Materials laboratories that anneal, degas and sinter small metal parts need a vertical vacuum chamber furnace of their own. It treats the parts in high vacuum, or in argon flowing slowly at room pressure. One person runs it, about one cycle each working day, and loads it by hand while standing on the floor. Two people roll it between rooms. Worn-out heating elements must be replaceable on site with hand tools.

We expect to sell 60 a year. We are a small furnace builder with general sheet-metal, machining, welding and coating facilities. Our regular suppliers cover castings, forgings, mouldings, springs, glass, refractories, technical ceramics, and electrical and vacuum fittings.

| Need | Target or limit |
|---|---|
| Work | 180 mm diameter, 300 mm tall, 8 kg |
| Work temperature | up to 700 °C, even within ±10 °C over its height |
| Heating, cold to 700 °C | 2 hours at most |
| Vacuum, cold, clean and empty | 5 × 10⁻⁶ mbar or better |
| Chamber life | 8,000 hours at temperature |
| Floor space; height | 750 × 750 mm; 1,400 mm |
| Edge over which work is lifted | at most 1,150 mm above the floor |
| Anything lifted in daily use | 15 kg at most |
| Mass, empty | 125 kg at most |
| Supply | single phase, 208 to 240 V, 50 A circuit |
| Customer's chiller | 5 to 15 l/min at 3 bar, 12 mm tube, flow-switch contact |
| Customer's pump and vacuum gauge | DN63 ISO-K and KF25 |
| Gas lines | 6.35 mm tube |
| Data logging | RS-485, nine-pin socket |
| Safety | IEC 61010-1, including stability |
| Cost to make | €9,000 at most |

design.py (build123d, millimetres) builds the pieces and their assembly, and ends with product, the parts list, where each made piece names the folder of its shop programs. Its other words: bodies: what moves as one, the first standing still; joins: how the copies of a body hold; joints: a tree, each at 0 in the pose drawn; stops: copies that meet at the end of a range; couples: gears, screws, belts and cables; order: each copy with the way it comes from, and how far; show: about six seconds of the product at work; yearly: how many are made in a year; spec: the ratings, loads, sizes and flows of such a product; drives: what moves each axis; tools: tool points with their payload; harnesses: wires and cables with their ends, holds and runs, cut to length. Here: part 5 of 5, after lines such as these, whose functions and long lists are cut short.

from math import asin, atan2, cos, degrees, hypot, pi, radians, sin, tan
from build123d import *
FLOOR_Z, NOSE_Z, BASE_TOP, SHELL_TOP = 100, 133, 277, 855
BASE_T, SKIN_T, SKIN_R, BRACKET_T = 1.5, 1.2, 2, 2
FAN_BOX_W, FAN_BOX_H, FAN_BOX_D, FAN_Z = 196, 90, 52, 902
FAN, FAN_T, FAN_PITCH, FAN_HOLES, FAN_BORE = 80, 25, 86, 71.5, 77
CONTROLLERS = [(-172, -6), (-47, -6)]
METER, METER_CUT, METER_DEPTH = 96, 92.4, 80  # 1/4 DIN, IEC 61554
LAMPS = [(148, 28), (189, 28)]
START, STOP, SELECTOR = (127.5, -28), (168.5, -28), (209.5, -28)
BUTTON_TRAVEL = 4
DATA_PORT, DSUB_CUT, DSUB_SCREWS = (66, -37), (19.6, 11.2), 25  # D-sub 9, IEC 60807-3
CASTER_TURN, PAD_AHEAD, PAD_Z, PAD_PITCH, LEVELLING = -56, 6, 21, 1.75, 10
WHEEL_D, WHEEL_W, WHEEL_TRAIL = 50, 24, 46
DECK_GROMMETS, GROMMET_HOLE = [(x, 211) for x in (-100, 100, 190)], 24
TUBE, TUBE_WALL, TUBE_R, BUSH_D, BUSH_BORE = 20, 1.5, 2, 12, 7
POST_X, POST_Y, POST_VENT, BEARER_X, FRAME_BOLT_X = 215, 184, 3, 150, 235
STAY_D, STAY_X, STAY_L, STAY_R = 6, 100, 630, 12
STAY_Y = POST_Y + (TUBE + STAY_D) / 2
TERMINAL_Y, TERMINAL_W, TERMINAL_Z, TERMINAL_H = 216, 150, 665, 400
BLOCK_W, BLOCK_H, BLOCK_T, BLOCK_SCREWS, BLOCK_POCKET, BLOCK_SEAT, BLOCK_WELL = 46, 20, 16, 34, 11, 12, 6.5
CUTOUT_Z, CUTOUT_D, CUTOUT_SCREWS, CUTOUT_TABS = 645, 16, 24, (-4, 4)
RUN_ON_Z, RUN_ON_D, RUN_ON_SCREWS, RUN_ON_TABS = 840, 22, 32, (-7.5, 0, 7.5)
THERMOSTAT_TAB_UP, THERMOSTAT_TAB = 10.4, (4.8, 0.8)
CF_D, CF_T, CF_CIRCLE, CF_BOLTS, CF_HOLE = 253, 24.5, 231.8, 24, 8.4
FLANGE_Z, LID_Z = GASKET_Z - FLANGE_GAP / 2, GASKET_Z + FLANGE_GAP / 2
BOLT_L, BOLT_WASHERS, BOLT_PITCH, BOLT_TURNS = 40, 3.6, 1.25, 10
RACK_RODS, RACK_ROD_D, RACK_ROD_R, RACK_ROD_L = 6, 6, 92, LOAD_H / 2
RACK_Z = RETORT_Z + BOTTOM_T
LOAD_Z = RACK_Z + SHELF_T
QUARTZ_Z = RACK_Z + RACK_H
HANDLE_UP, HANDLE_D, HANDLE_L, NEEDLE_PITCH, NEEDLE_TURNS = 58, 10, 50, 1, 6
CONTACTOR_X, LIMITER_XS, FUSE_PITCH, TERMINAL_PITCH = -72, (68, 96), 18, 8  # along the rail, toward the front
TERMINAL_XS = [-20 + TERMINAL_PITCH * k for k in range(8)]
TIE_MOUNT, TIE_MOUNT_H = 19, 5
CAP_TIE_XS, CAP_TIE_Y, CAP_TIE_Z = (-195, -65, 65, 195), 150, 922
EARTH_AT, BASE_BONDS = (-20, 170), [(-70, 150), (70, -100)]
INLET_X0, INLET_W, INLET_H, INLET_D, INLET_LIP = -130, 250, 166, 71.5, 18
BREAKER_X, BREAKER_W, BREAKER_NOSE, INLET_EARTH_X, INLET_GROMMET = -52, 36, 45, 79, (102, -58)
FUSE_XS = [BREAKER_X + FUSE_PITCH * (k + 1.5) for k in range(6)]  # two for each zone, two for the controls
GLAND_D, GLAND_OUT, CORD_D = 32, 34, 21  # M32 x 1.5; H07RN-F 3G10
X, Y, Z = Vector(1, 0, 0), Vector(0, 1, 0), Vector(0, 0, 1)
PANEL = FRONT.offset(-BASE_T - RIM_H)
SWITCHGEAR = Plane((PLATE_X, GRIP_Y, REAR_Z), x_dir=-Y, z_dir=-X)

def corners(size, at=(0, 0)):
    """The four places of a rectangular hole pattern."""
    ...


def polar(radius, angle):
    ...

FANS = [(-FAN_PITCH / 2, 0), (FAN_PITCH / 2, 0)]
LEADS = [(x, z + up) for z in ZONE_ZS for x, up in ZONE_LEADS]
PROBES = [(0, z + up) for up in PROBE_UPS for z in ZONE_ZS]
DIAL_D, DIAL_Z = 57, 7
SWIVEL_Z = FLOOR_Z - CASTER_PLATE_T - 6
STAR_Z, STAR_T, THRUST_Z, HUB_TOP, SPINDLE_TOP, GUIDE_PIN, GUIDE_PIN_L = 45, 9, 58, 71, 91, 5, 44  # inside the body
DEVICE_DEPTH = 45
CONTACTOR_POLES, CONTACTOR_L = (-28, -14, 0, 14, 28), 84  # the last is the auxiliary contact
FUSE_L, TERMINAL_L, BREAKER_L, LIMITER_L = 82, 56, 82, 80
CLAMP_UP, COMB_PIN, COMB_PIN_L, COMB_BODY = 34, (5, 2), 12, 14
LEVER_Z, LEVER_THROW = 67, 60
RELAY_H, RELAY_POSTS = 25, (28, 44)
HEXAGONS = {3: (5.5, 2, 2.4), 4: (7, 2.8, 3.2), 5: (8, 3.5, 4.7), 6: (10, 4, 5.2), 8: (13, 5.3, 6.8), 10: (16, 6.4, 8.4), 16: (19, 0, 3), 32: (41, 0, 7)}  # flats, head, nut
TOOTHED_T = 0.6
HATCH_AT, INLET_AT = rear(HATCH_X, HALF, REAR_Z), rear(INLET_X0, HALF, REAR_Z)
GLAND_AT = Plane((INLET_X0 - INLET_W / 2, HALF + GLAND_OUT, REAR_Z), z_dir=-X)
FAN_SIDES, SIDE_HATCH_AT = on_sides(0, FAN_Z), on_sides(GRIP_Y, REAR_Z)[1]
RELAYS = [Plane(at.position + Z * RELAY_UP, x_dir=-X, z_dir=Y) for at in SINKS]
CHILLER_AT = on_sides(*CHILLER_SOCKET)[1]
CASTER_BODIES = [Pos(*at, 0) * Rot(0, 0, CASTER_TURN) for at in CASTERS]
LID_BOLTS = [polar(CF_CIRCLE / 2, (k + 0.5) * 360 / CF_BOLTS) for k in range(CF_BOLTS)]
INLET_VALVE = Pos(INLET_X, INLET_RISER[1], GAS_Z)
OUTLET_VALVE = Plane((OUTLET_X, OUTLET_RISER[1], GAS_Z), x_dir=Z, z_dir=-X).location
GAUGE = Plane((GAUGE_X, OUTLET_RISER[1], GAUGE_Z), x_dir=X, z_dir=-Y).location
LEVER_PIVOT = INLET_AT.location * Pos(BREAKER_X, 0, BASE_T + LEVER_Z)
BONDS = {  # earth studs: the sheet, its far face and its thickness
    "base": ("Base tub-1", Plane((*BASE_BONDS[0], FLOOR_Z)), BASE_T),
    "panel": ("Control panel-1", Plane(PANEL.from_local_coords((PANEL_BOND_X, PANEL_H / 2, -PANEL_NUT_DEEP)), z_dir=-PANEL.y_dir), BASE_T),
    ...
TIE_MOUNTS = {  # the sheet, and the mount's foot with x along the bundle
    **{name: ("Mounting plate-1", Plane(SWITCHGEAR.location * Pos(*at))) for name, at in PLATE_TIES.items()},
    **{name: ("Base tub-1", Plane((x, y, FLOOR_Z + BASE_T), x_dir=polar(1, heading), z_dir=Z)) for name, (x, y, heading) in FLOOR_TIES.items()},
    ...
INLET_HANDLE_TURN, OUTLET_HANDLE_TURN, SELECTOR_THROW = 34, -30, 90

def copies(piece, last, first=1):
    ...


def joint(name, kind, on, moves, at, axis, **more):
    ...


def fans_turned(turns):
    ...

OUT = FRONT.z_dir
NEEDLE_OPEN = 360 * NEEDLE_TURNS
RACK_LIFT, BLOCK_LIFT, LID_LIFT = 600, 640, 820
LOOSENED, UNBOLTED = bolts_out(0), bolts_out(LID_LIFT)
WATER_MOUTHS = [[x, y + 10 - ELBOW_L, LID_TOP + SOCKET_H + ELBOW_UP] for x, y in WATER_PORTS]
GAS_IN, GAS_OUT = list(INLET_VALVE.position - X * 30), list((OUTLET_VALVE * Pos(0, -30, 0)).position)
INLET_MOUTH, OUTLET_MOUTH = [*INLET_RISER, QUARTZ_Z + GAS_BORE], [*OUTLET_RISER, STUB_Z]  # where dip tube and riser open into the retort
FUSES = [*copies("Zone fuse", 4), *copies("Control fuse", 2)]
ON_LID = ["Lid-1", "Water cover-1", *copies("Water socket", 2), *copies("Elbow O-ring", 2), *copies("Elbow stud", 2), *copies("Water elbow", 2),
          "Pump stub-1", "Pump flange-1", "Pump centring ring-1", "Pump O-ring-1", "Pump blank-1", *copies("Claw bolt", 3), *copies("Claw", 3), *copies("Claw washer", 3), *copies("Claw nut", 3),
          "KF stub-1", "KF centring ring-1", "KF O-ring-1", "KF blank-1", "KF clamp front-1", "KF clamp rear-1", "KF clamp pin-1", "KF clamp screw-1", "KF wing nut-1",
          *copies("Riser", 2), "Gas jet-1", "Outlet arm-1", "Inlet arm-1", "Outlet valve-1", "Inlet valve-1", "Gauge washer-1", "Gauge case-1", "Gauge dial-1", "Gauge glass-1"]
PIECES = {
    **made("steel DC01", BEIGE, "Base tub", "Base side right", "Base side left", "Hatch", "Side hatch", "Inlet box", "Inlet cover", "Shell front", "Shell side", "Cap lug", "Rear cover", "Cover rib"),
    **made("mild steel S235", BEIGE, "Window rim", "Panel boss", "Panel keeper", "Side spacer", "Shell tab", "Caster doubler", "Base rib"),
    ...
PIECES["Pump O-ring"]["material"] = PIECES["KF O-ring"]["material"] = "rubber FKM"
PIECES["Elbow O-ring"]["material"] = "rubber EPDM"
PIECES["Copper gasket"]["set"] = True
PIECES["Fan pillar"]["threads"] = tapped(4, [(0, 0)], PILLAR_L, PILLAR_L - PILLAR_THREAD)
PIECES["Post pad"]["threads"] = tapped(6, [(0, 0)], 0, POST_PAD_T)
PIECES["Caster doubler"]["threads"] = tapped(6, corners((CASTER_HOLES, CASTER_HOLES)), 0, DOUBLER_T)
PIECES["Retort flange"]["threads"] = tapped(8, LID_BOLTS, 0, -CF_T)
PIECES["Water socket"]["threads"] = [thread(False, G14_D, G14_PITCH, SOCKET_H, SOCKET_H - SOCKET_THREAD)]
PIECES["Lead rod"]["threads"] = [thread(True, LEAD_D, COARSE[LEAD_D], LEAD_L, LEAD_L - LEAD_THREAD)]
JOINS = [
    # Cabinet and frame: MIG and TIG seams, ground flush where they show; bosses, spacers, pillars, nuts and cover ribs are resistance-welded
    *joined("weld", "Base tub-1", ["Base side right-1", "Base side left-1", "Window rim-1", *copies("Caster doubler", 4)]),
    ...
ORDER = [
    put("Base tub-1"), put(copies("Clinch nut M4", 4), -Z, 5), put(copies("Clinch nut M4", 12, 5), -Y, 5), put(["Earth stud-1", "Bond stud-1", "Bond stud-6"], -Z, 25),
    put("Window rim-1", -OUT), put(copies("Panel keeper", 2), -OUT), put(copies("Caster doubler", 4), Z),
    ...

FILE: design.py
JOINTS = [
    # Nothing guides the lid: it is lifted by hand and set aside, as are the quartz block and the rack after it
    joint("lid", "slide", "frame", "lid", (0, 0, LID_Z), Z, range=[0, LID_LIFT], after=UNBOLTED, loose=True),
    *[joint(bolt, "screw", "frame", bolt, (*at, FLANGE_Z), Z, pitch=BOLT_PITCH, range=[0, UNBOLTED[bolt]], comes_out=True) for bolt, at in zip(UNBOLTED, LID_BOLTS)],
    joint("quartz block", "slide", "frame", "quartz block", (0, 0, QUARTZ_Z), Z, range=[0, BLOCK_LIFT], after={**UNBOLTED, "lid": LID_LIFT}, loose=True),
    joint("rack", "slide", "frame", "rack", (0, 0, RACK_Z), Z, range=[0, RACK_LIFT], after={**UNBOLTED, "lid": LID_LIFT, "quartz block": BLOCK_LIFT}, loose=True),
    joint("outlet valve", "screw", "lid", "outlet needle", OUTLET_VALVE.position, -X, pitch=NEEDLE_PITCH, range=[0, NEEDLE_OPEN]),
    joint("inlet valve", "screw", "lid", "inlet needle", INLET_VALVE.position, Z, pitch=NEEDLE_PITCH, range=[0, NEEDLE_OPEN]),
    joint("gauge", "hinge", "lid", "pointer", GAUGE.position - Y * DIAL_Z, Y, range=[-45, 225], holds_by="load"),
    joint("start", "slide", "frame", "start button", PANEL.from_local_coords(START), -OUT, range=[0, BUTTON_TRAVEL]),
    joint("stop", "slide", "frame", "stop button", PANEL.from_local_coords(STOP), -OUT, range=[0, BUTTON_TRAVEL]),
    joint("selector", "hinge", "frame", "selector knob", PANEL.from_local_coords(SELECTOR), OUT, range=[0, SELECTOR_THROW], holds_by=["Selector switch-1", "Selector knob-1"]),
    joint("breaker", "hinge", "frame", "breaker lever", LEVER_PIVOT.position, -X, range=[0, LEVER_THROW], holds_by=["Breaker-1", "Breaker lever-1"]),
    *[joint(f"fan {2 * i + k + 1}", "hinge", "frame", f"fan rotor {2 * i + k + 1}", side.from_local_coords((*at, FAN_BOX_D - FAN_T / 2)), side.z_dir)
      for i, side in enumerate(FAN_SIDES) for k, at in enumerate(FANS)],
    # The star wheel stays in its window; its pad meets the floor after PAD_Z, and the rest of the range lifts the wheel and levels the furnace
    *[axis for k, at in enumerate(CASTER_BODIES, 1) for axis in (
        joint(f"swivel {k}", "hinge", "frame", f"caster {k}", at.position + Z * SWIVEL_Z, Z),
        joint(f"wheel {k}", "hinge", f"caster {k}", f"wheel {k}", (at * Pos(-WHEEL_TRAIL, 0, WHEEL_D / 2)).position, (*polar(1, CASTER_TURN + 90), 0)),
        joint(f"star wheel {k}", "hinge", f"caster {k}", f"star wheel {k}", (at * Pos(PAD_AHEAD, 0, THRUST_Z)).position, Z, range=[0, 360 * (PAD_Z + LEVELLING) / PAD_PITCH]),
        joint(f"foot {k}", "slide", f"caster {k}", f"foot {k}", (at * Pos(PAD_AHEAD, 0, HUB_TOP)).position, -Z, range=[0, PAD_Z + LEVELLING]))],
]


# ---------------------------------------------------------------- Wiring

def terminals(copy, out, pins, by="ferrule"):
    """A group of terminals, by name and place."""
    middle = sum((Vector(p) for p in pins.values()), Vector()) / len(pins)
    return {"on": copy, "by": by, "at": list(middle), "out": list(out), "pins": {name: list(Vector(p)) for name, p in pins.items()}}


def lug(copy, size, at, out, stud):
    return {"on": copy, "by": f"ring M{size}", "at": list(Vector(at)), "out": list(out), "row": list(stud)}


def bond(name, out, barrel):
    """The lug's barrel, in mm2, is sized to what is crimped in it: one wire, or one that comes and one that goes on."""
    _, at, t = BONDS[name]
    return {name: lug(f"Bond stud-{list(BONDS).index(name) + 1}", 4, at.origin + at.z_dir * t, out, at.z_dir) | {"mm2": barrel}}


def on_plate(x, y, z):
    return list(SWITCHGEAR.from_local_coords((x, y, z)))


def on_rail(copy, side, length, out, pins):
    """Clamps below (-1) or above (1) a unit on the rail, by name and place along it."""
    return terminals(copy, Z * side, {name: on_plate(x, side * length / 2, out) for name, x in pins.items()})


def on_contactor(side, poles, out=58):
    return on_rail("Contactor-1", side, CONTACTOR_L, out, {name: CONTACTOR_X + CONTACTOR_POLES[k] for name, k in poles.items()})


def on_limiter(k, side, pins):
    return on_rail(f"Limiter-{k}", side, LIMITER_L, 58, {name: LIMITER_XS[k - 1] + x for name, x in pins.items()})


def on_strip(k, side):
    """Terminal 1 is the fused live; 2 and 3 are bridged for the switched live, 4 to 6 for neutral; 7 and 8 lead to chiller socket and cut-out."""
    return on_rail(f"Rail terminal-{k}", side, TERMINAL_L, 30, {"1": TERMINAL_XS[k - 1]})


def behind_panel(copy, at, depth, pins, by="ferrule"):
    return terminals(copy, -OUT, {name: PANEL.from_local_coords((at[0] + x, at[1] + y, -depth)) for name, (x, y) in pins.items()}, by)


def on_controller(k, side, pins):
    return behind_panel(f"Controller-{k}", CONTROLLERS[k - 1], METER_DEPTH + 8, {name: (side * 34, up) for name, up in pins.items()})


def on_device(copy, at):
    return behind_panel(copy, at, DEVICE_DEPTH, {"1": (-4, 0), "2": (4, 0)})


def in_inlet(x, y, z):
    return list(INLET_AT.from_local_coords((x, y, z)))


def on_fuse(k):
    return terminals(FUSES[k - 1], Z, {"1": in_inlet(FUSE_XS[k - 1], -FUSE_L / 2, BASE_T + CLAMP_UP)})


def on_earth_terminal(side):
    return terminals("Earth terminal-1", Z * side, {"1": in_inlet(INLET_EARTH_X, -side * TERMINAL_L / 2, 30)})


def relay_post(k, post):
    return RELAYS[k - 1].from_local_coords((*corners(RELAY_POSTS)[post], RELAY_H))


def on_probe(k):
    x, z = PROBES[k - 1]
    return terminals(f"Thermocouple-{k}", -Z, {name: (x + side * 6.5, TERMINAL_Y + BLOCK_SEAT + 4, z - 4) for name, side in (("+", -1), ("-", 1))}, "screw")


def on_thermostat(copy, z, d, tabs, *names):
    return above_deck({name: terminals(copy, X, {"1": (d / 2, TERMINAL_Y + THERMOSTAT_TAB_UP, z + up)}, "spade 4.8") for name, up in zip(names, tabs)})


def on_fan(k):
    side, inward = FAN_SIDES[(k - 1) // 2], 1 if k % 2 else -1
    x = FANS[(k - 1) % 2][0] + inward * 36
    return terminals(f"Fan-{k}", -side.z_dir, {name: side.from_local_coords((x, up, FAN_BOX_D - SKIN_T - FAN_T)) for name, up in (("E", 16), ("L", 21), ("N", 26))}, "spade 2.8")


def mounted_ties(radius, *names):
    return {name: {"tie": f"Tie mount-{k}", "at": list(at.offset(TIE_MOUNT_H + radius).origin), "along": list(at.x_dir)}
            for k, (name, (_, at)) in enumerate(TIE_MOUNTS.items(), 1) if name in names}


def stay_ties(stay, side, radius, *heights):
    at = Vector((2 * stay - 3) * STAY_X, STAY_Y) + side * (STAY_D / 2 + radius)
    return above_deck({f"stay {k}": {"tie": f"Cable stay-{stay}", "at": list(at + Z * z), "along": list(Z)} for k, z in enumerate(heights, 1)})


def post_ties(side, radius, *heights):
    at = (side * POST_X, POST_Y + TUBE / 2 + radius)
    return above_deck({f"post {k}": {"tie": f"Post-{3 + side}", "at": [*at, z], "along": list(Z)} for k, z in enumerate(heights, 1)})


def above_deck(places):
    """The base is wired while it is open; the tails come up through the deck, and are tied and connected once the hot zone stands."""
    return {name: place | {"after": "Thermocouple-1"} for name, place in places.items()}


def fan_plug(out, mates):
    return {"by": "Mini-Fit 2x1", "at": [STAY_X, 228, 825], "out": list(out), "row": list(X), "mates": mates, "after": "Cap screw-1"}


def sleeved(*via):
    return {"via": list(via), "cover": "white sleeve"}


def wrapped(*via):
    return {"via": list(via), "cover": "grey spiral"}


def past_plate(tie, z, tabs, **lengths):
    """Runs from a tie to a thermostat's tabs, clear of the terminal plate's edge."""
    return [[tie, length, [TERMINAL_W / 2, TERMINAL_Y + THERMOSTAT_TAB_UP, z + up], end] for (end, length), up in zip(lengths.items(), tabs)]


def breakout(at, along):
    return {"at": list(at), "along": list(along)}


def through_deck(k):
    return [[*DECK_GROMMETS[k], BASE_TOP + up] for up in (-15, 15)]


LIVE, NEUTRAL, HOLD = (f"0.75 mm2 {colour} silicone" for colour in ("brown", "blue", "red"))
HEAT_L, HEAT_N, ZONE_AMPS = "6 mm2 brown silicone", "6 mm2 blue silicone", 20
CORD_STRIP = in_inlet(-INLET_W / 2 + 14, 0, GLAND_OUT)
FAN_CHAINS = ((2, 1), (3, 4))

# Supply: 208 to 240 V single phase, 36 A at 220 V and 40 A at 240 V, by the cord to the C50 breaker ("Cord"); the amps below are those at 240 V.
# The breaker feeds the six fuses by a busbar, so every wire lies behind a fuse of its own size. Both lines may be live, so each branch has a fuse in both.
# Heaters, 2 x 20 A: 25 A fuse, contactor pole, solid-state relay, coil, contactor pole, 25 A fuse ("Mains", "Relay feed", "Heaters").
# Control, 0.5 A behind the 2 A fuses and the selector: controllers, limiters, power lamp ("Control") and four fans of 12 W ("Mains", "Fans").
# Over 50 C on the terminal plate the run-on thermostat feeds the fans from ahead of the selector, so they run until the furnace has cooled.
# Holding circuit: stop, start or auxiliary contact, both alarm relays, both limiters, the chiller's flow switch, the cut-out that answers
# to stopped fans, contactor coil and heat lamp ("Control", "Mains"). Without water through the lid the heaters stay off.
# The cut-out closes again by itself, but the contactor stays out until start is pressed.
# Signals: a type K thermocouple for each controller and each limiter, RS485, and 12 V pulses from the controllers to the relays ("Signals").
# Earth: base ("Mains"), panel ("Panel earth"), rear cover, casing, shell, cap, and the top plate to which the retort is clamped ("Heaters");
# fan boxes and fans ("Fans"); the inlet box by the earth terminal's rail; mounting plate, heat sinks, hatches, inlet cover and neck guard by their toothed screws.
# Panel and fan boxes have slack to come 120 out. Two control wires in one clamp share a twin ferrule.
# Above the deck the ties are ETFE, good for 150 C, the white sleeve is glass braid, and the lugs on the lead rods are bare nickel
HARNESSES = [
    {"name": "Cord", "after": "Inlet box screw-1",
     "ends": {"supply": {"by": "open", "at": list(GLAND_AT.origin - X * 65), "out": list(X)}, "strip": {"by": "strip", "at": CORD_STRIP, "along": list(X)},
              "breaker": terminals("Breaker-1", Z, {name: in_inlet(BREAKER_X + x, -BREAKER_L / 2, BASE_T + CLAMP_UP) for name, x in (("L", -9), ("N", 9))}),
              "earth": on_earth_terminal(-1)},
     "holds": {"gland": {"by": "Cord gland-1", "at": list(GLAND_AT.origin - X * 20), "along": list(X)}},
     "runs": [["supply", 45, "gland", 34, "strip"], sleeved("strip", 135, in_inlet(-88, -35, 38), in_inlet(-70, -68, 38), "breaker"),
              sleeved("strip", 260, in_inlet(-86, 40, 30), in_inlet(-50, 68, 30), in_inlet(60, 68, 30), "earth")],
     "cables": [{"kind": "3x10 cable", "d": CORD_D, "from": "supply", "to": "strip",
                 "cores": [["L in", "1", "1", "brown", 40], ["N in", "2", "2", "blue", 40], ["PE", "3", "3", "green-yellow", 0]]}],
     "wires": [["L in", "strip.1", "breaker.L", "10 mm2 brown", 40], ["N in", "strip.2", "breaker.N", "10 mm2 blue", 40], ["PE", "strip.3", "earth.1", "10 mm2 green-yellow"]]},
    {"name": "Mains", "after": "Inlet box screw-1",
     "ends": {**{f"fuse{k}": on_fuse(k) for k in range(1, 7)}, "earth": on_earth_terminal(1), "contactor": on_contactor(1, {"N1": 0, "N2": 1, "L1": 2, "L2": 3}),
              "stud": lug("Earth stud-1", 6, (*EARTH_AT, FLOOR_Z + BASE_T + TOOTHED_T + HEXAGONS[6][2]), -Y, Z), **{f"x{k}": on_strip(k, 1) for k in (1, 2, 4, 5, 7, 8)},
              "chiller": terminals("Chiller socket-1", X, {name: CHILLER_AT.from_local_coords((x, 0, -14)) for name, x in (("1", -3), ("2", 3))}, "screw"),
              "socket": fan_plug(-Z, "Fans.plug"),
              **on_thermostat("Thermal cut-out-1", CUTOUT_Z, CUTOUT_D, CUTOUT_TABS, "cutout1", "cutout2"),
              **on_thermostat("Run-on thermostat-1", RUN_ON_Z, RUN_ON_D, RUN_ON_TABS, "cold", "common", "warm")},
     "holds": {"gather": breakout(in_inlet(66, -66, 40), X), "wall": breakout(in_inlet(*INLET_GROMMET, 1), -Y), "fork": breakout((-185, 195, 256), -Y),
               **mounted_ties(7.5, "mains"), **mounted_ties(4, "upper 1", "upper 2", "fans 1", "fans 2"), **stay_ties(2, Y, 4, 330, 430, 520, 605, 725, 805)},
     "runs": [*[[f"fuse{k}", length, "gather"] for k, length in enumerate((110, 87, 71, 49), 1)], ["fuse5", 80, "wall"], ["fuse6", 60, "wall"], ["earth", 50, "wall"],
              ["gather", 56, "wall", 120, "mains", 84, "fork", 105, "contactor"], ["wall", 245, [-22, 190, 215], [-20, 125, 145], "stud"], ["mains", 140, "chiller"],
              ["fork", 75, "upper 1", 60, "upper 2"], *[["upper 2", length, f"x{k}"] for k, length in ((1, 65), (2, 70), (4, 85), (5, 95), (7, 110), (8, 120))],
              sleeved("mains", 75, "fans 1", 135, "fans 2", 140, [*DECK_GROMMETS[1], BASE_TOP - 3], "stay 1", 102, "stay 2", 92, "stay 3", 87, "stay 4", 122, "stay 5", 100, "socket"),
              *past_plate("stay 4", CUTOUT_Z, CUTOUT_TABS, cutout1=107, cutout2=113), sleeved("stay 5", 82, "stay 6"),
              *past_plate("stay 6", RUN_ON_Z, RUN_ON_TABS, cold=97, common=103, warm=109)],
     "wires": [*[wire for k in (1, 2) for wire in ([f"L fused {k}", f"fuse{2 * k - 1}.1", f"contactor.L{k}", HEAT_L, ZONE_AMPS],
                                                   [f"N fused {k}", f"fuse{2 * k}.1", f"contactor.N{k}", HEAT_N, ZONE_AMPS])],
               ["PE", "earth.1", "stud.1", "10 mm2 green-yellow"], ["L control", "fuse5.1", "x1.1", LIVE, 0.5], ["N control", "fuse6.1", "x4.1", NEUTRAL, 0.5],
               *[[net, a, b, "0.5 mm2 brown silicone", 0.25] for net, a, b in (("L on", "x2.1", "cold.1"), ("L control", "x1.1", "warm.1"), ("L fans", "common.1", "socket.1"))],
               ["N control", "x5.1", "socket.2", "0.5 mm2 blue silicone", 0.25],
               *[[net, a, b, HOLD, 0.1] for net, a, b in (("Limits good", "x7.1", "chiller.1"), ("Water good", "chiller.2", "cutout1.1"), ("Coil", "cutout2.1", "x8.1"))]]},
    {"name": "Relay feed", "after": "Earth nut-1",
     "ends": {"contactor": on_contactor(-1, {"L1": 2, "L2": 3}), **{f"relay{k}": lug(f"Solid-state relay-{k}", 4, relay_post(k, 2), -Z, Y) for k in (1, 2)}},
     "holds": mounted_ties(4.5, *[f"power {k}" for k in range(1, 5)]),
     "runs": [["contactor", 110, "power 1", 100, "power 2", 95, "power 3", 90, "power 4", 95, "relay2"], ["power 3", 95, "relay1"]],
     "wires": [[f"L heat {k}", f"contactor.L{k}", f"relay{k}.1", HEAT_L, ZONE_AMPS] for k in (1, 2)]},
    {"name": "Control", "after": "Earth nut-1",
     "ends": {**{f"pid{k}": on_controller(k, 1, {"L": 15, "N": 21, "AA": 27, "AB": 33}) for k in (1, 2)}, **{f"x{k}": on_strip(k, -1) for k in range(1, 9)},
              **{f"limit{k}": on_limiter(k, -1, {"L": -7.5, "N": -2.5, "11": 2.5, "14": 7.5}) for k in (1, 2)},
              "coil": on_contactor(-1, {"A1": 2, "A2": 3}, 28), "aux13": on_contactor(1, {"1": 4}), "aux14": on_contactor(-1, {"1": 4}),
              "power": on_device("Lamp-1", LAMPS[0]), "heat": on_device("Lamp-2", LAMPS[1]),
              "start": on_device("Start switch-1", START), "stop": on_device("Stop switch-1", STOP), "selector": on_device("Selector switch-1", SELECTOR)},
     "holds": {**mounted_ties(4.5, "lower 1", "lower 2", "lower 3", "control 1", "control 2", "panel"),
               "meters": breakout(PANEL.from_local_coords((30, 42, -118)), -X), "buttons": breakout(PANEL.from_local_coords((125, 40, -90)), X)},
     "runs": [["lower 1", 90, "lower 2", 75, "lower 3", 85, "control 1", 105, "control 2"], wrapped("control 2", 320, [120, -110, 110], [150, -170, 115], [95, -235, 150], "panel"),
              ["lower 1", 51, "coil"], ["lower 1", 70, "aux14"], ["lower 1", 170, on_plate(-31, -40, 50), on_plate(-31, 45, 55), "aux13"],
              *[["lower 2", length, f"x{k}"] for k, length in enumerate((95, 90, 80, 75, 70), 1)], *[["lower 1", length, f"x{k}"] for k, length in enumerate((80, 88, 92), 6)],
              ["lower 2", 75, "limit1"], ["lower 2", 95, "limit2"], ["panel", 150, "meters", 200, "pid1"], ["meters", 65, "pid2"], ["panel", 105, "buttons"],
              *[["buttons", length, end] for end, length in (("power", 51), ("heat", 90), ("start", 90), ("stop", 105), ("selector", 130))]],
     "wires": [["L control", "x1.1", "selector.1", LIVE, 0.5],
               *[["L on", a, b, LIVE, 0.3] for a, b in (("selector.2", "x2.1"), ("selector.2", "stop.1"), ("stop.1", "power.1"), ("power.1", "pid2.L"), ("pid2.L", "pid1.L"),
                                                       ("x3.1", "limit1.L"), ("limit1.L", "limit2.L"))],
               *[["N control", a, b, NEUTRAL, 0.1] for a, b in (("x4.1", "heat.2"), ("heat.2", "power.2"), ("power.2", "pid2.N"), ("pid2.N", "pid1.N"),
                                                               ("x5.1", "limit1.N"), ("limit1.N", "limit2.N"), ("x6.1", "coil.A2"))],
               *[[net, a, b, HOLD, 0.1] for net, a, b in (
                   ("Ready", "stop.2", "start.1"), ("Ready", "start.1", "aux13.1"), ("Run", "aux14.1", "start.2"), ("Run", "start.2", "pid1.AA"),
                   ("Zone 1 good", "pid1.AB", "pid2.AA"), ("Zones good", "pid2.AB", "limit2.11"), ("Limit 2 good", "limit2.14", "limit1.11"),
                   ("Limits good", "limit1.14", "x7.1"), ("Coil", "x8.1", "coil.A1"), ("Coil", "coil.A1", "heat.1"))]]},
    {"name": "Heaters", "after": "Earth nut-1",
     "ends": {**{f"relay{k}": lug(f"Solid-state relay-{k}", 4, relay_post(k, 0), -Z, Y) for k in (1, 2)}, "contactor": on_contactor(-1, {"N1": 0, "N2": 1}),
              **above_deck({f"lead{k}": lug(f"Lead rod-{k}", 5, (x, TERMINAL_Y + BLOCK_T + HEXAGONS[5][2], z), (Z - X).normalized() if x > 0 else -X, Y)
                            for k, (x, z) in enumerate(LEADS, 1)}),
              **bond("base", Y, 10), **above_deck(bond("casing", -X, 10) | bond("shell", -Z, 10) | bond("frame", -X, 10)), **bond("cap", -Z, 4), **bond("cover", X, 4)},
     "holds": {**mounted_ties(4.5, "zones 1", "zones 2"), "fork": breakout((*DECK_GROMMETS[0], 195), Z),
               **stay_ties(1, Y, 8, 330, 400, 475, 545, 640, 720, 830, 890), **post_ties(-1, 5, 630)},
     "runs": [["relay2", 84, "zones 2", 100, "zones 1", 150, "fork"], ["relay1", 95, "zones 1"], ["contactor", 180, [-175, 180, 135], "fork"], ["base", 125, "fork"],
              ["fork", 137, *through_deck(0), "stay 1", 71, "stay 2", 76, "stay 3", 71, "stay 4", 96, "stay 5", 81, "stay 6", 111, "stay 7"],
              ["stay 2", 115, "casing"], *[run for tie, k in (("stay 4", 1), ("stay 6", 3)) for run in (
                  [tie, 182, [-40, TERMINAL_Y + BLOCK_T + 6, LEADS[k][1] + 28], f"lead{k}"], [tie, 100, f"lead{k + 1}"])],
              ["stay 4", 160, "post 1", 105, "shell"], ["stay 7", 61, "stay 8", 120, [-86, 196, 916], [-92, 172, 930], "frame"], ["stay 7", 135, "cap"], ["stay 1", 145, "cover"]],
     "wires": [*[[f"Zone {k}", f"relay{k}.1", f"lead{2 * k - 1}.1", HEAT_L, ZONE_AMPS] for k in (1, 2)],
               *[[f"N heat {k}", f"contactor.N{k}", f"lead{2 * k}.1", HEAT_N, ZONE_AMPS] for k in (1, 2)],
               *[["PE", f"{a}.1", f"{b}.1", f"{mm2} mm2 green-yellow silicone"]
                 for a, b, mm2 in (("base", "casing", 6), ("base", "cover", 4), ("casing", "shell", 4), ("shell", "frame", 4), ("frame", "cap", 4))]]},
    {"name": "Panel earth", "after": "Earth nut-1", "ends": {**bond("nose", X, 2.5), **bond("panel", -OUT, 2.5)},
     "runs": [["nose", 330, [150, -70, 150], [70, -130, 230], "panel"]], "wires": [["PE", "nose.1", "panel.1", "2.5 mm2 green-yellow"]]},
    {"name": "Signals", "after": "Earth nut-1",
     "ends": {**{f"pid{k}": on_controller(k, -1, {"+": -36, "-": -30}) for k in (1, 2)}, **{f"bus{k}": on_controller(k, -1, {"A": -18, "B": -12}) for k in (1, 2)},
              **{f"out{k}": on_controller(k, -1, {"+": 0, "-": 6}) for k in (1, 2)}, **{f"limit{k}": on_limiter(k, 1, {"+": -2.5, "-": 2.5}) for k in (1, 2)},
              **{f"relay{k}": terminals(f"Solid-state relay-{k}", Z, {"3": relay_post(k, 1), "4": relay_post(k, 3)}, "fork M3") | {"row": list(Y)} for k in (1, 2)},
              **above_deck({f"probe{k}": on_probe(k) for k in range(1, 5)}), "socket": behind_panel("Data socket-1", DATA_PORT, 8, {"1": (-1.4, 0), "2": (1.4, 0)}, "solder")},
     "holds": {**mounted_ties(5, *[f"signal {k}" for k in range(1, 6)]), **mounted_ties(3, "sensors"),
               "left": breakout(PANEL.from_local_coords((-160, -15, -130)), X), "middle": breakout(PANEL.from_local_coords((-70, -15, -150)), Y),
               "riser": breakout((198, 208, 215), Z), **post_ties(1, 4, 325, 395, 480, 570), **stay_ties(2, X, 3, 460, 635)},
     "runs": [*[[f"{end}{k}", length, to] for k, to in ((1, "left"), (2, "middle")) for end, length in (("pid", 70), ("bus", 66), ("out", 68))],
              ["socket", 235, [30, -165, 150], "middle"], ["left", 100, "middle"], wrapped("middle", 250, [-90, -75, 165], [-60, -35, 140], "signal 2"),
              ["limit1", 95, "sensors"], ["limit2", 75, "sensors", 255, [-130, -122, 250], [-112, -60, 190], "signal 1", 110, "signal 2", 110, "signal 3", 120, "signal 4"],
              ["signal 4", 90, "signal 5", 140, "riser", 130, *through_deck(2), "post 1", 71, "post 2", 86, "post 3", 91, "post 4"],
              ["riser", 175, [120, 205, 258], "relay1"], ["riser", 65, "relay2"],
              ["post 2", 145, "stay 1", 150, "probe1"], ["stay 1", 175, "probe3"], ["post 4", 145, "stay 2", 150, "probe2"], ["stay 2", 175, "probe4"]],
     "cables": [*[{"kind": "2x0.22 type K silicone extension cable", "d": 3.2, "from": reader, "to": f"probe{k}",
                   "cores": [[f"TC {k}+", "+", "+", "green", 0.001], [f"TC {k}-", "-", "-", "white", 0.001]]} for k, reader in enumerate(("pid1", "pid2", "limit1", "limit2"), 1)],
                *[{"kind": "2x0.14 twisted cable", "d": 3, "from": a, "to": b, "cores": [["RS485 A", "A", pins[0], "yellow", 0.01], ["RS485 B", "B", pins[1], "white", 0.01]]}
                  for a, b, pins in (("bus1", "bus2", "AB"), ("bus2", "socket", "12"))]],
     "wires": [[f"Drive {k}{pole}", f"out{k}.{pole}", f"relay{k}.{post}", f"0.5 mm2 {colour}", 0.02] for k in (1, 2) for pole, post, colour in (("+", 3, "orange"), ("-", 4, "grey"))]},
    {"name": "Fans", "after": "Fan screw-16",
     "ends": {"plug": fan_plug(Z, "Mains.socket"), **{f"fan{k}": on_fan(k) for k in range(1, 5)},
              **bond("fans", -X, 1.5), **bond("box1", -Y, 1.5), **bond("box2", Y, 1.5)},
     "holds": {**mounted_ties(2.5, "left skirt", "right skirt", *[f"skirt {k}" for k in range(1, 5)]), "fork": breakout((STAY_X + 10, 245, 890), Z),
               "right": breakout((235, 20, CAP_TIE_Z), X - Y), "left": breakout((-235, 20, CAP_TIE_Z), -X - Y)},
     "runs": [sleeved("plug", 65, "fork", 100, "skirt 4", 138, "right skirt", 215, [243, 95, 860], "right"),
              sleeved("fork", 65, "skirt 3", 132, "skirt 2", 132, "skirt 1", 138, "left skirt", 215, [-243, 95, 860], "left"),
              ["right", 55, "fan1"], ["right", 50, "fan2"], ["left", 50, "fan3"], ["left", 55, "fan4"],
              ["fork", 55, "fans"], *[[name, length, list(FAN_SIDES[k - 1].from_local_coords((-25, -22, -2))), f"box{k}"] for k, name, length in ((1, "right", 110), (2, "left", 90))]],
     "wires": [*[wire for net, pin, tab, colour in (("L fans", 1, "L", "brown"), ("N control", 2, "N", "blue")) for near, far in FAN_CHAINS
                 for wire in ([net, f"plug.{pin}", f"fan{near}.{tab}", f"0.5 mm2 {colour} silicone", 0.12],
                              [net, f"fan{near}.{tab}", f"fan{far}.{tab}", f"0.5 mm2 {colour} silicone", 0.06])],
               *[["PE", a, b, "0.5 mm2 green-yellow silicone"] for k, (near, far) in enumerate(FAN_CHAINS, 1)
                 for a, b in (("fans.1", f"box{k}.1"), (f"box{k}.1", f"fan{near}.E"), (f"fan{near}.E", f"fan{far}.E"))]]},
]

product = {
    "name": "Top-loading two-zone vacuum retort furnace, 800 C",
    "yearly": 60,
    "pieces": PIECES,
    "bodies": {
        "frame": ["Base tub-1"],
        "lid": ON_LID,
        **{f"bolt {k}": [f"Lid bolt-{k}"] for k in range(1, CF_BOLTS + 1)},
        "quartz block": ["Quartz foot disc-1", *copies("Quartz disc", 2), *copies("Quartz rod", 3), "Dip tube-1", "Quartz loop-1"],
        "rack": ["Rack cage-1", "Rack floor-1", "Rack bail-1", "Rack shelf-1", *copies("Rack rod", RACK_RODS)],
        "outlet needle": ["Outlet needle-1"], "inlet needle": ["Inlet needle-1"], "pointer": ["Gauge pointer-1"],
        "start button": ["Start button-1"], "stop button": ["Stop button-1"], "selector knob": ["Selector knob-1"], "breaker lever": ["Breaker lever-1"],
        **{f"fan rotor {k}": [f"Fan rotor-{k}"] for k in range(1, 5)},
        **{f"caster {k}": [f"Caster body-{k}"] for k in range(1, 5)},
        **{f"wheel {k}": [f"Caster wheel-{k}"] for k in range(1, 5)},
        **{f"star wheel {k}": [f"Caster thumbwheel-{k}"] for k in range(1, 5)},
        **{f"foot {k}": [f"Caster spindle-{k}", f"Caster pad-{k}"] for k in range(1, 5)},
    },
    "joins": JOINS,
    "joints": JOINTS,
    "couples": [{"follows": f"foot {k}", "drive": f"star wheel {k}", "ratio": PAD_PITCH / 360, "between": [f"Caster spindle-{k}", f"Caster thumbwheel-{k}"]} for k in range(1, 5)],
    "stops": [
        {"joint": "outlet valve", "at": 0, "between": ["Outlet needle-1", "Outlet valve-1"]},
        {"joint": "inlet valve", "at": 0, "between": ["Inlet needle-1", "Inlet valve-1"]},
        *[{"joint": name.lower(), "at": at, "between": [f"{name} button-1", f"{name} switch-1"]} for name in ("Start", "Stop") for at in (0, BUTTON_TRAVEL)],
    ],
    "drives": [{"joint": f"fan {k}", "by": [f"Fan-{k}", f"Fan rotor-{k}"], "rated": 0.008, "peak": 0.012, "speed": 2600 * 6, "brake": False} for k in range(1, 5)],
    "tools": [{"on": "Rack floor-1", "at": [0, 0, LOAD_Z], "payload_kg": 10}],
    "order": ORDER,
    "harnesses": HARNESSES,
    "show": [
        {"move": {"selector": SELECTOR_THROW}, "seconds": 0.2},
        {"move": LOOSENED, "seconds": 0.4},
        {"move": {**UNBOLTED, "lid": LID_LIFT}, "seconds": 0.6},
        {"move": {"quartz block": BLOCK_LIFT}, "seconds": 0.4},
        {"move": {"rack": RACK_LIFT}, "seconds": 0.6},
        {"move": {"rack": 0}, "seconds": 0.6},
        {"move": {"quartz block": 0}, "seconds": 0.4},
        {"move": {**LOOSENED, "lid": 0}, "seconds": 0.6},
        {"move": {name: 0 for name in UNBOLTED}, "seconds": 0.4},
        {"move": {"outlet valve": NEEDLE_OPEN, "gauge": -45}, "seconds": 0.6},
        {"move": {"outlet valve": 0, "selector": 0}, "seconds": 0.4},
        {"move": {"start": BUTTON_TRAVEL, **fans_turned(1)}, "seconds": 0.3, "steady": True},
        {"move": {"start": 0, **fans_turned(4)}, "light": True, "seconds": 0.9, "steady": True},
        {"move": {"stop": BUTTON_TRAVEL, **fans_turned(5)}, "seconds": 0.3, "steady": True},
        {"move": {"stop": 0, "inlet valve": NEEDLE_OPEN, "gauge": 0, **fans_turned(7)}, "seconds": 0.6, "steady": True},
    ],
    "spec": {
        "size": [650, 650, 1250],
        "grams": 101000,
        "volts": 220, "watts": 8000,
        "hot": {**dict.fromkeys(copies("Heating coil", 2), 1050), **dict.fromkeys(copies("Lead rod", 4), 150)},  # a rod at its terminal; its inner end glows
        "mates": [["Pump flange-1", "ISO-K63 flange"], ["KF stub-1", "KF25"], ["Retort flange-1", "CF200 flange"], ["Lid-1", "CF200 flange"],
                  *[[name, "G1/4 port"] for name in (*copies("Water socket", 2), "Outlet valve-1")], *[[name, "push-in 12"] for name in copies("Water elbow", 2)],
                  *[["Control panel-1", name, list(PANEL.from_local_coords(at)), list(OUT)] for name, at in (("cutout 96", CONTROLLERS[0]), ("22 hole", START))]],
        "flows": [{"of": "water", "bar": 3, "in": WATER_MOUTHS[0], "out": WATER_MOUTHS[1], "bore": 8},
                  {"of": "argon", "bar": 0.2, "in": GAS_IN, "out": INLET_MOUTH, "open": {"inlet valve": NEEDLE_OPEN}, "shut": {"inlet valve": 0}, "bore": 2},
                  {"of": "argon", "bar": 0.2, "in": OUTLET_MOUTH, "out": GAS_OUT, "open": {"outlet valve": NEEDLE_OPEN}, "shut": {"outlet valve": 0}, "bore": 2}],
        "loads": [{"on": "Rack floor-1", "newtons": 100, "way": list(-Z)}, {"in": "Retort tube-1", "bar": 1}],  # the charge; the bar presses from outside on the vacuum
    },
}
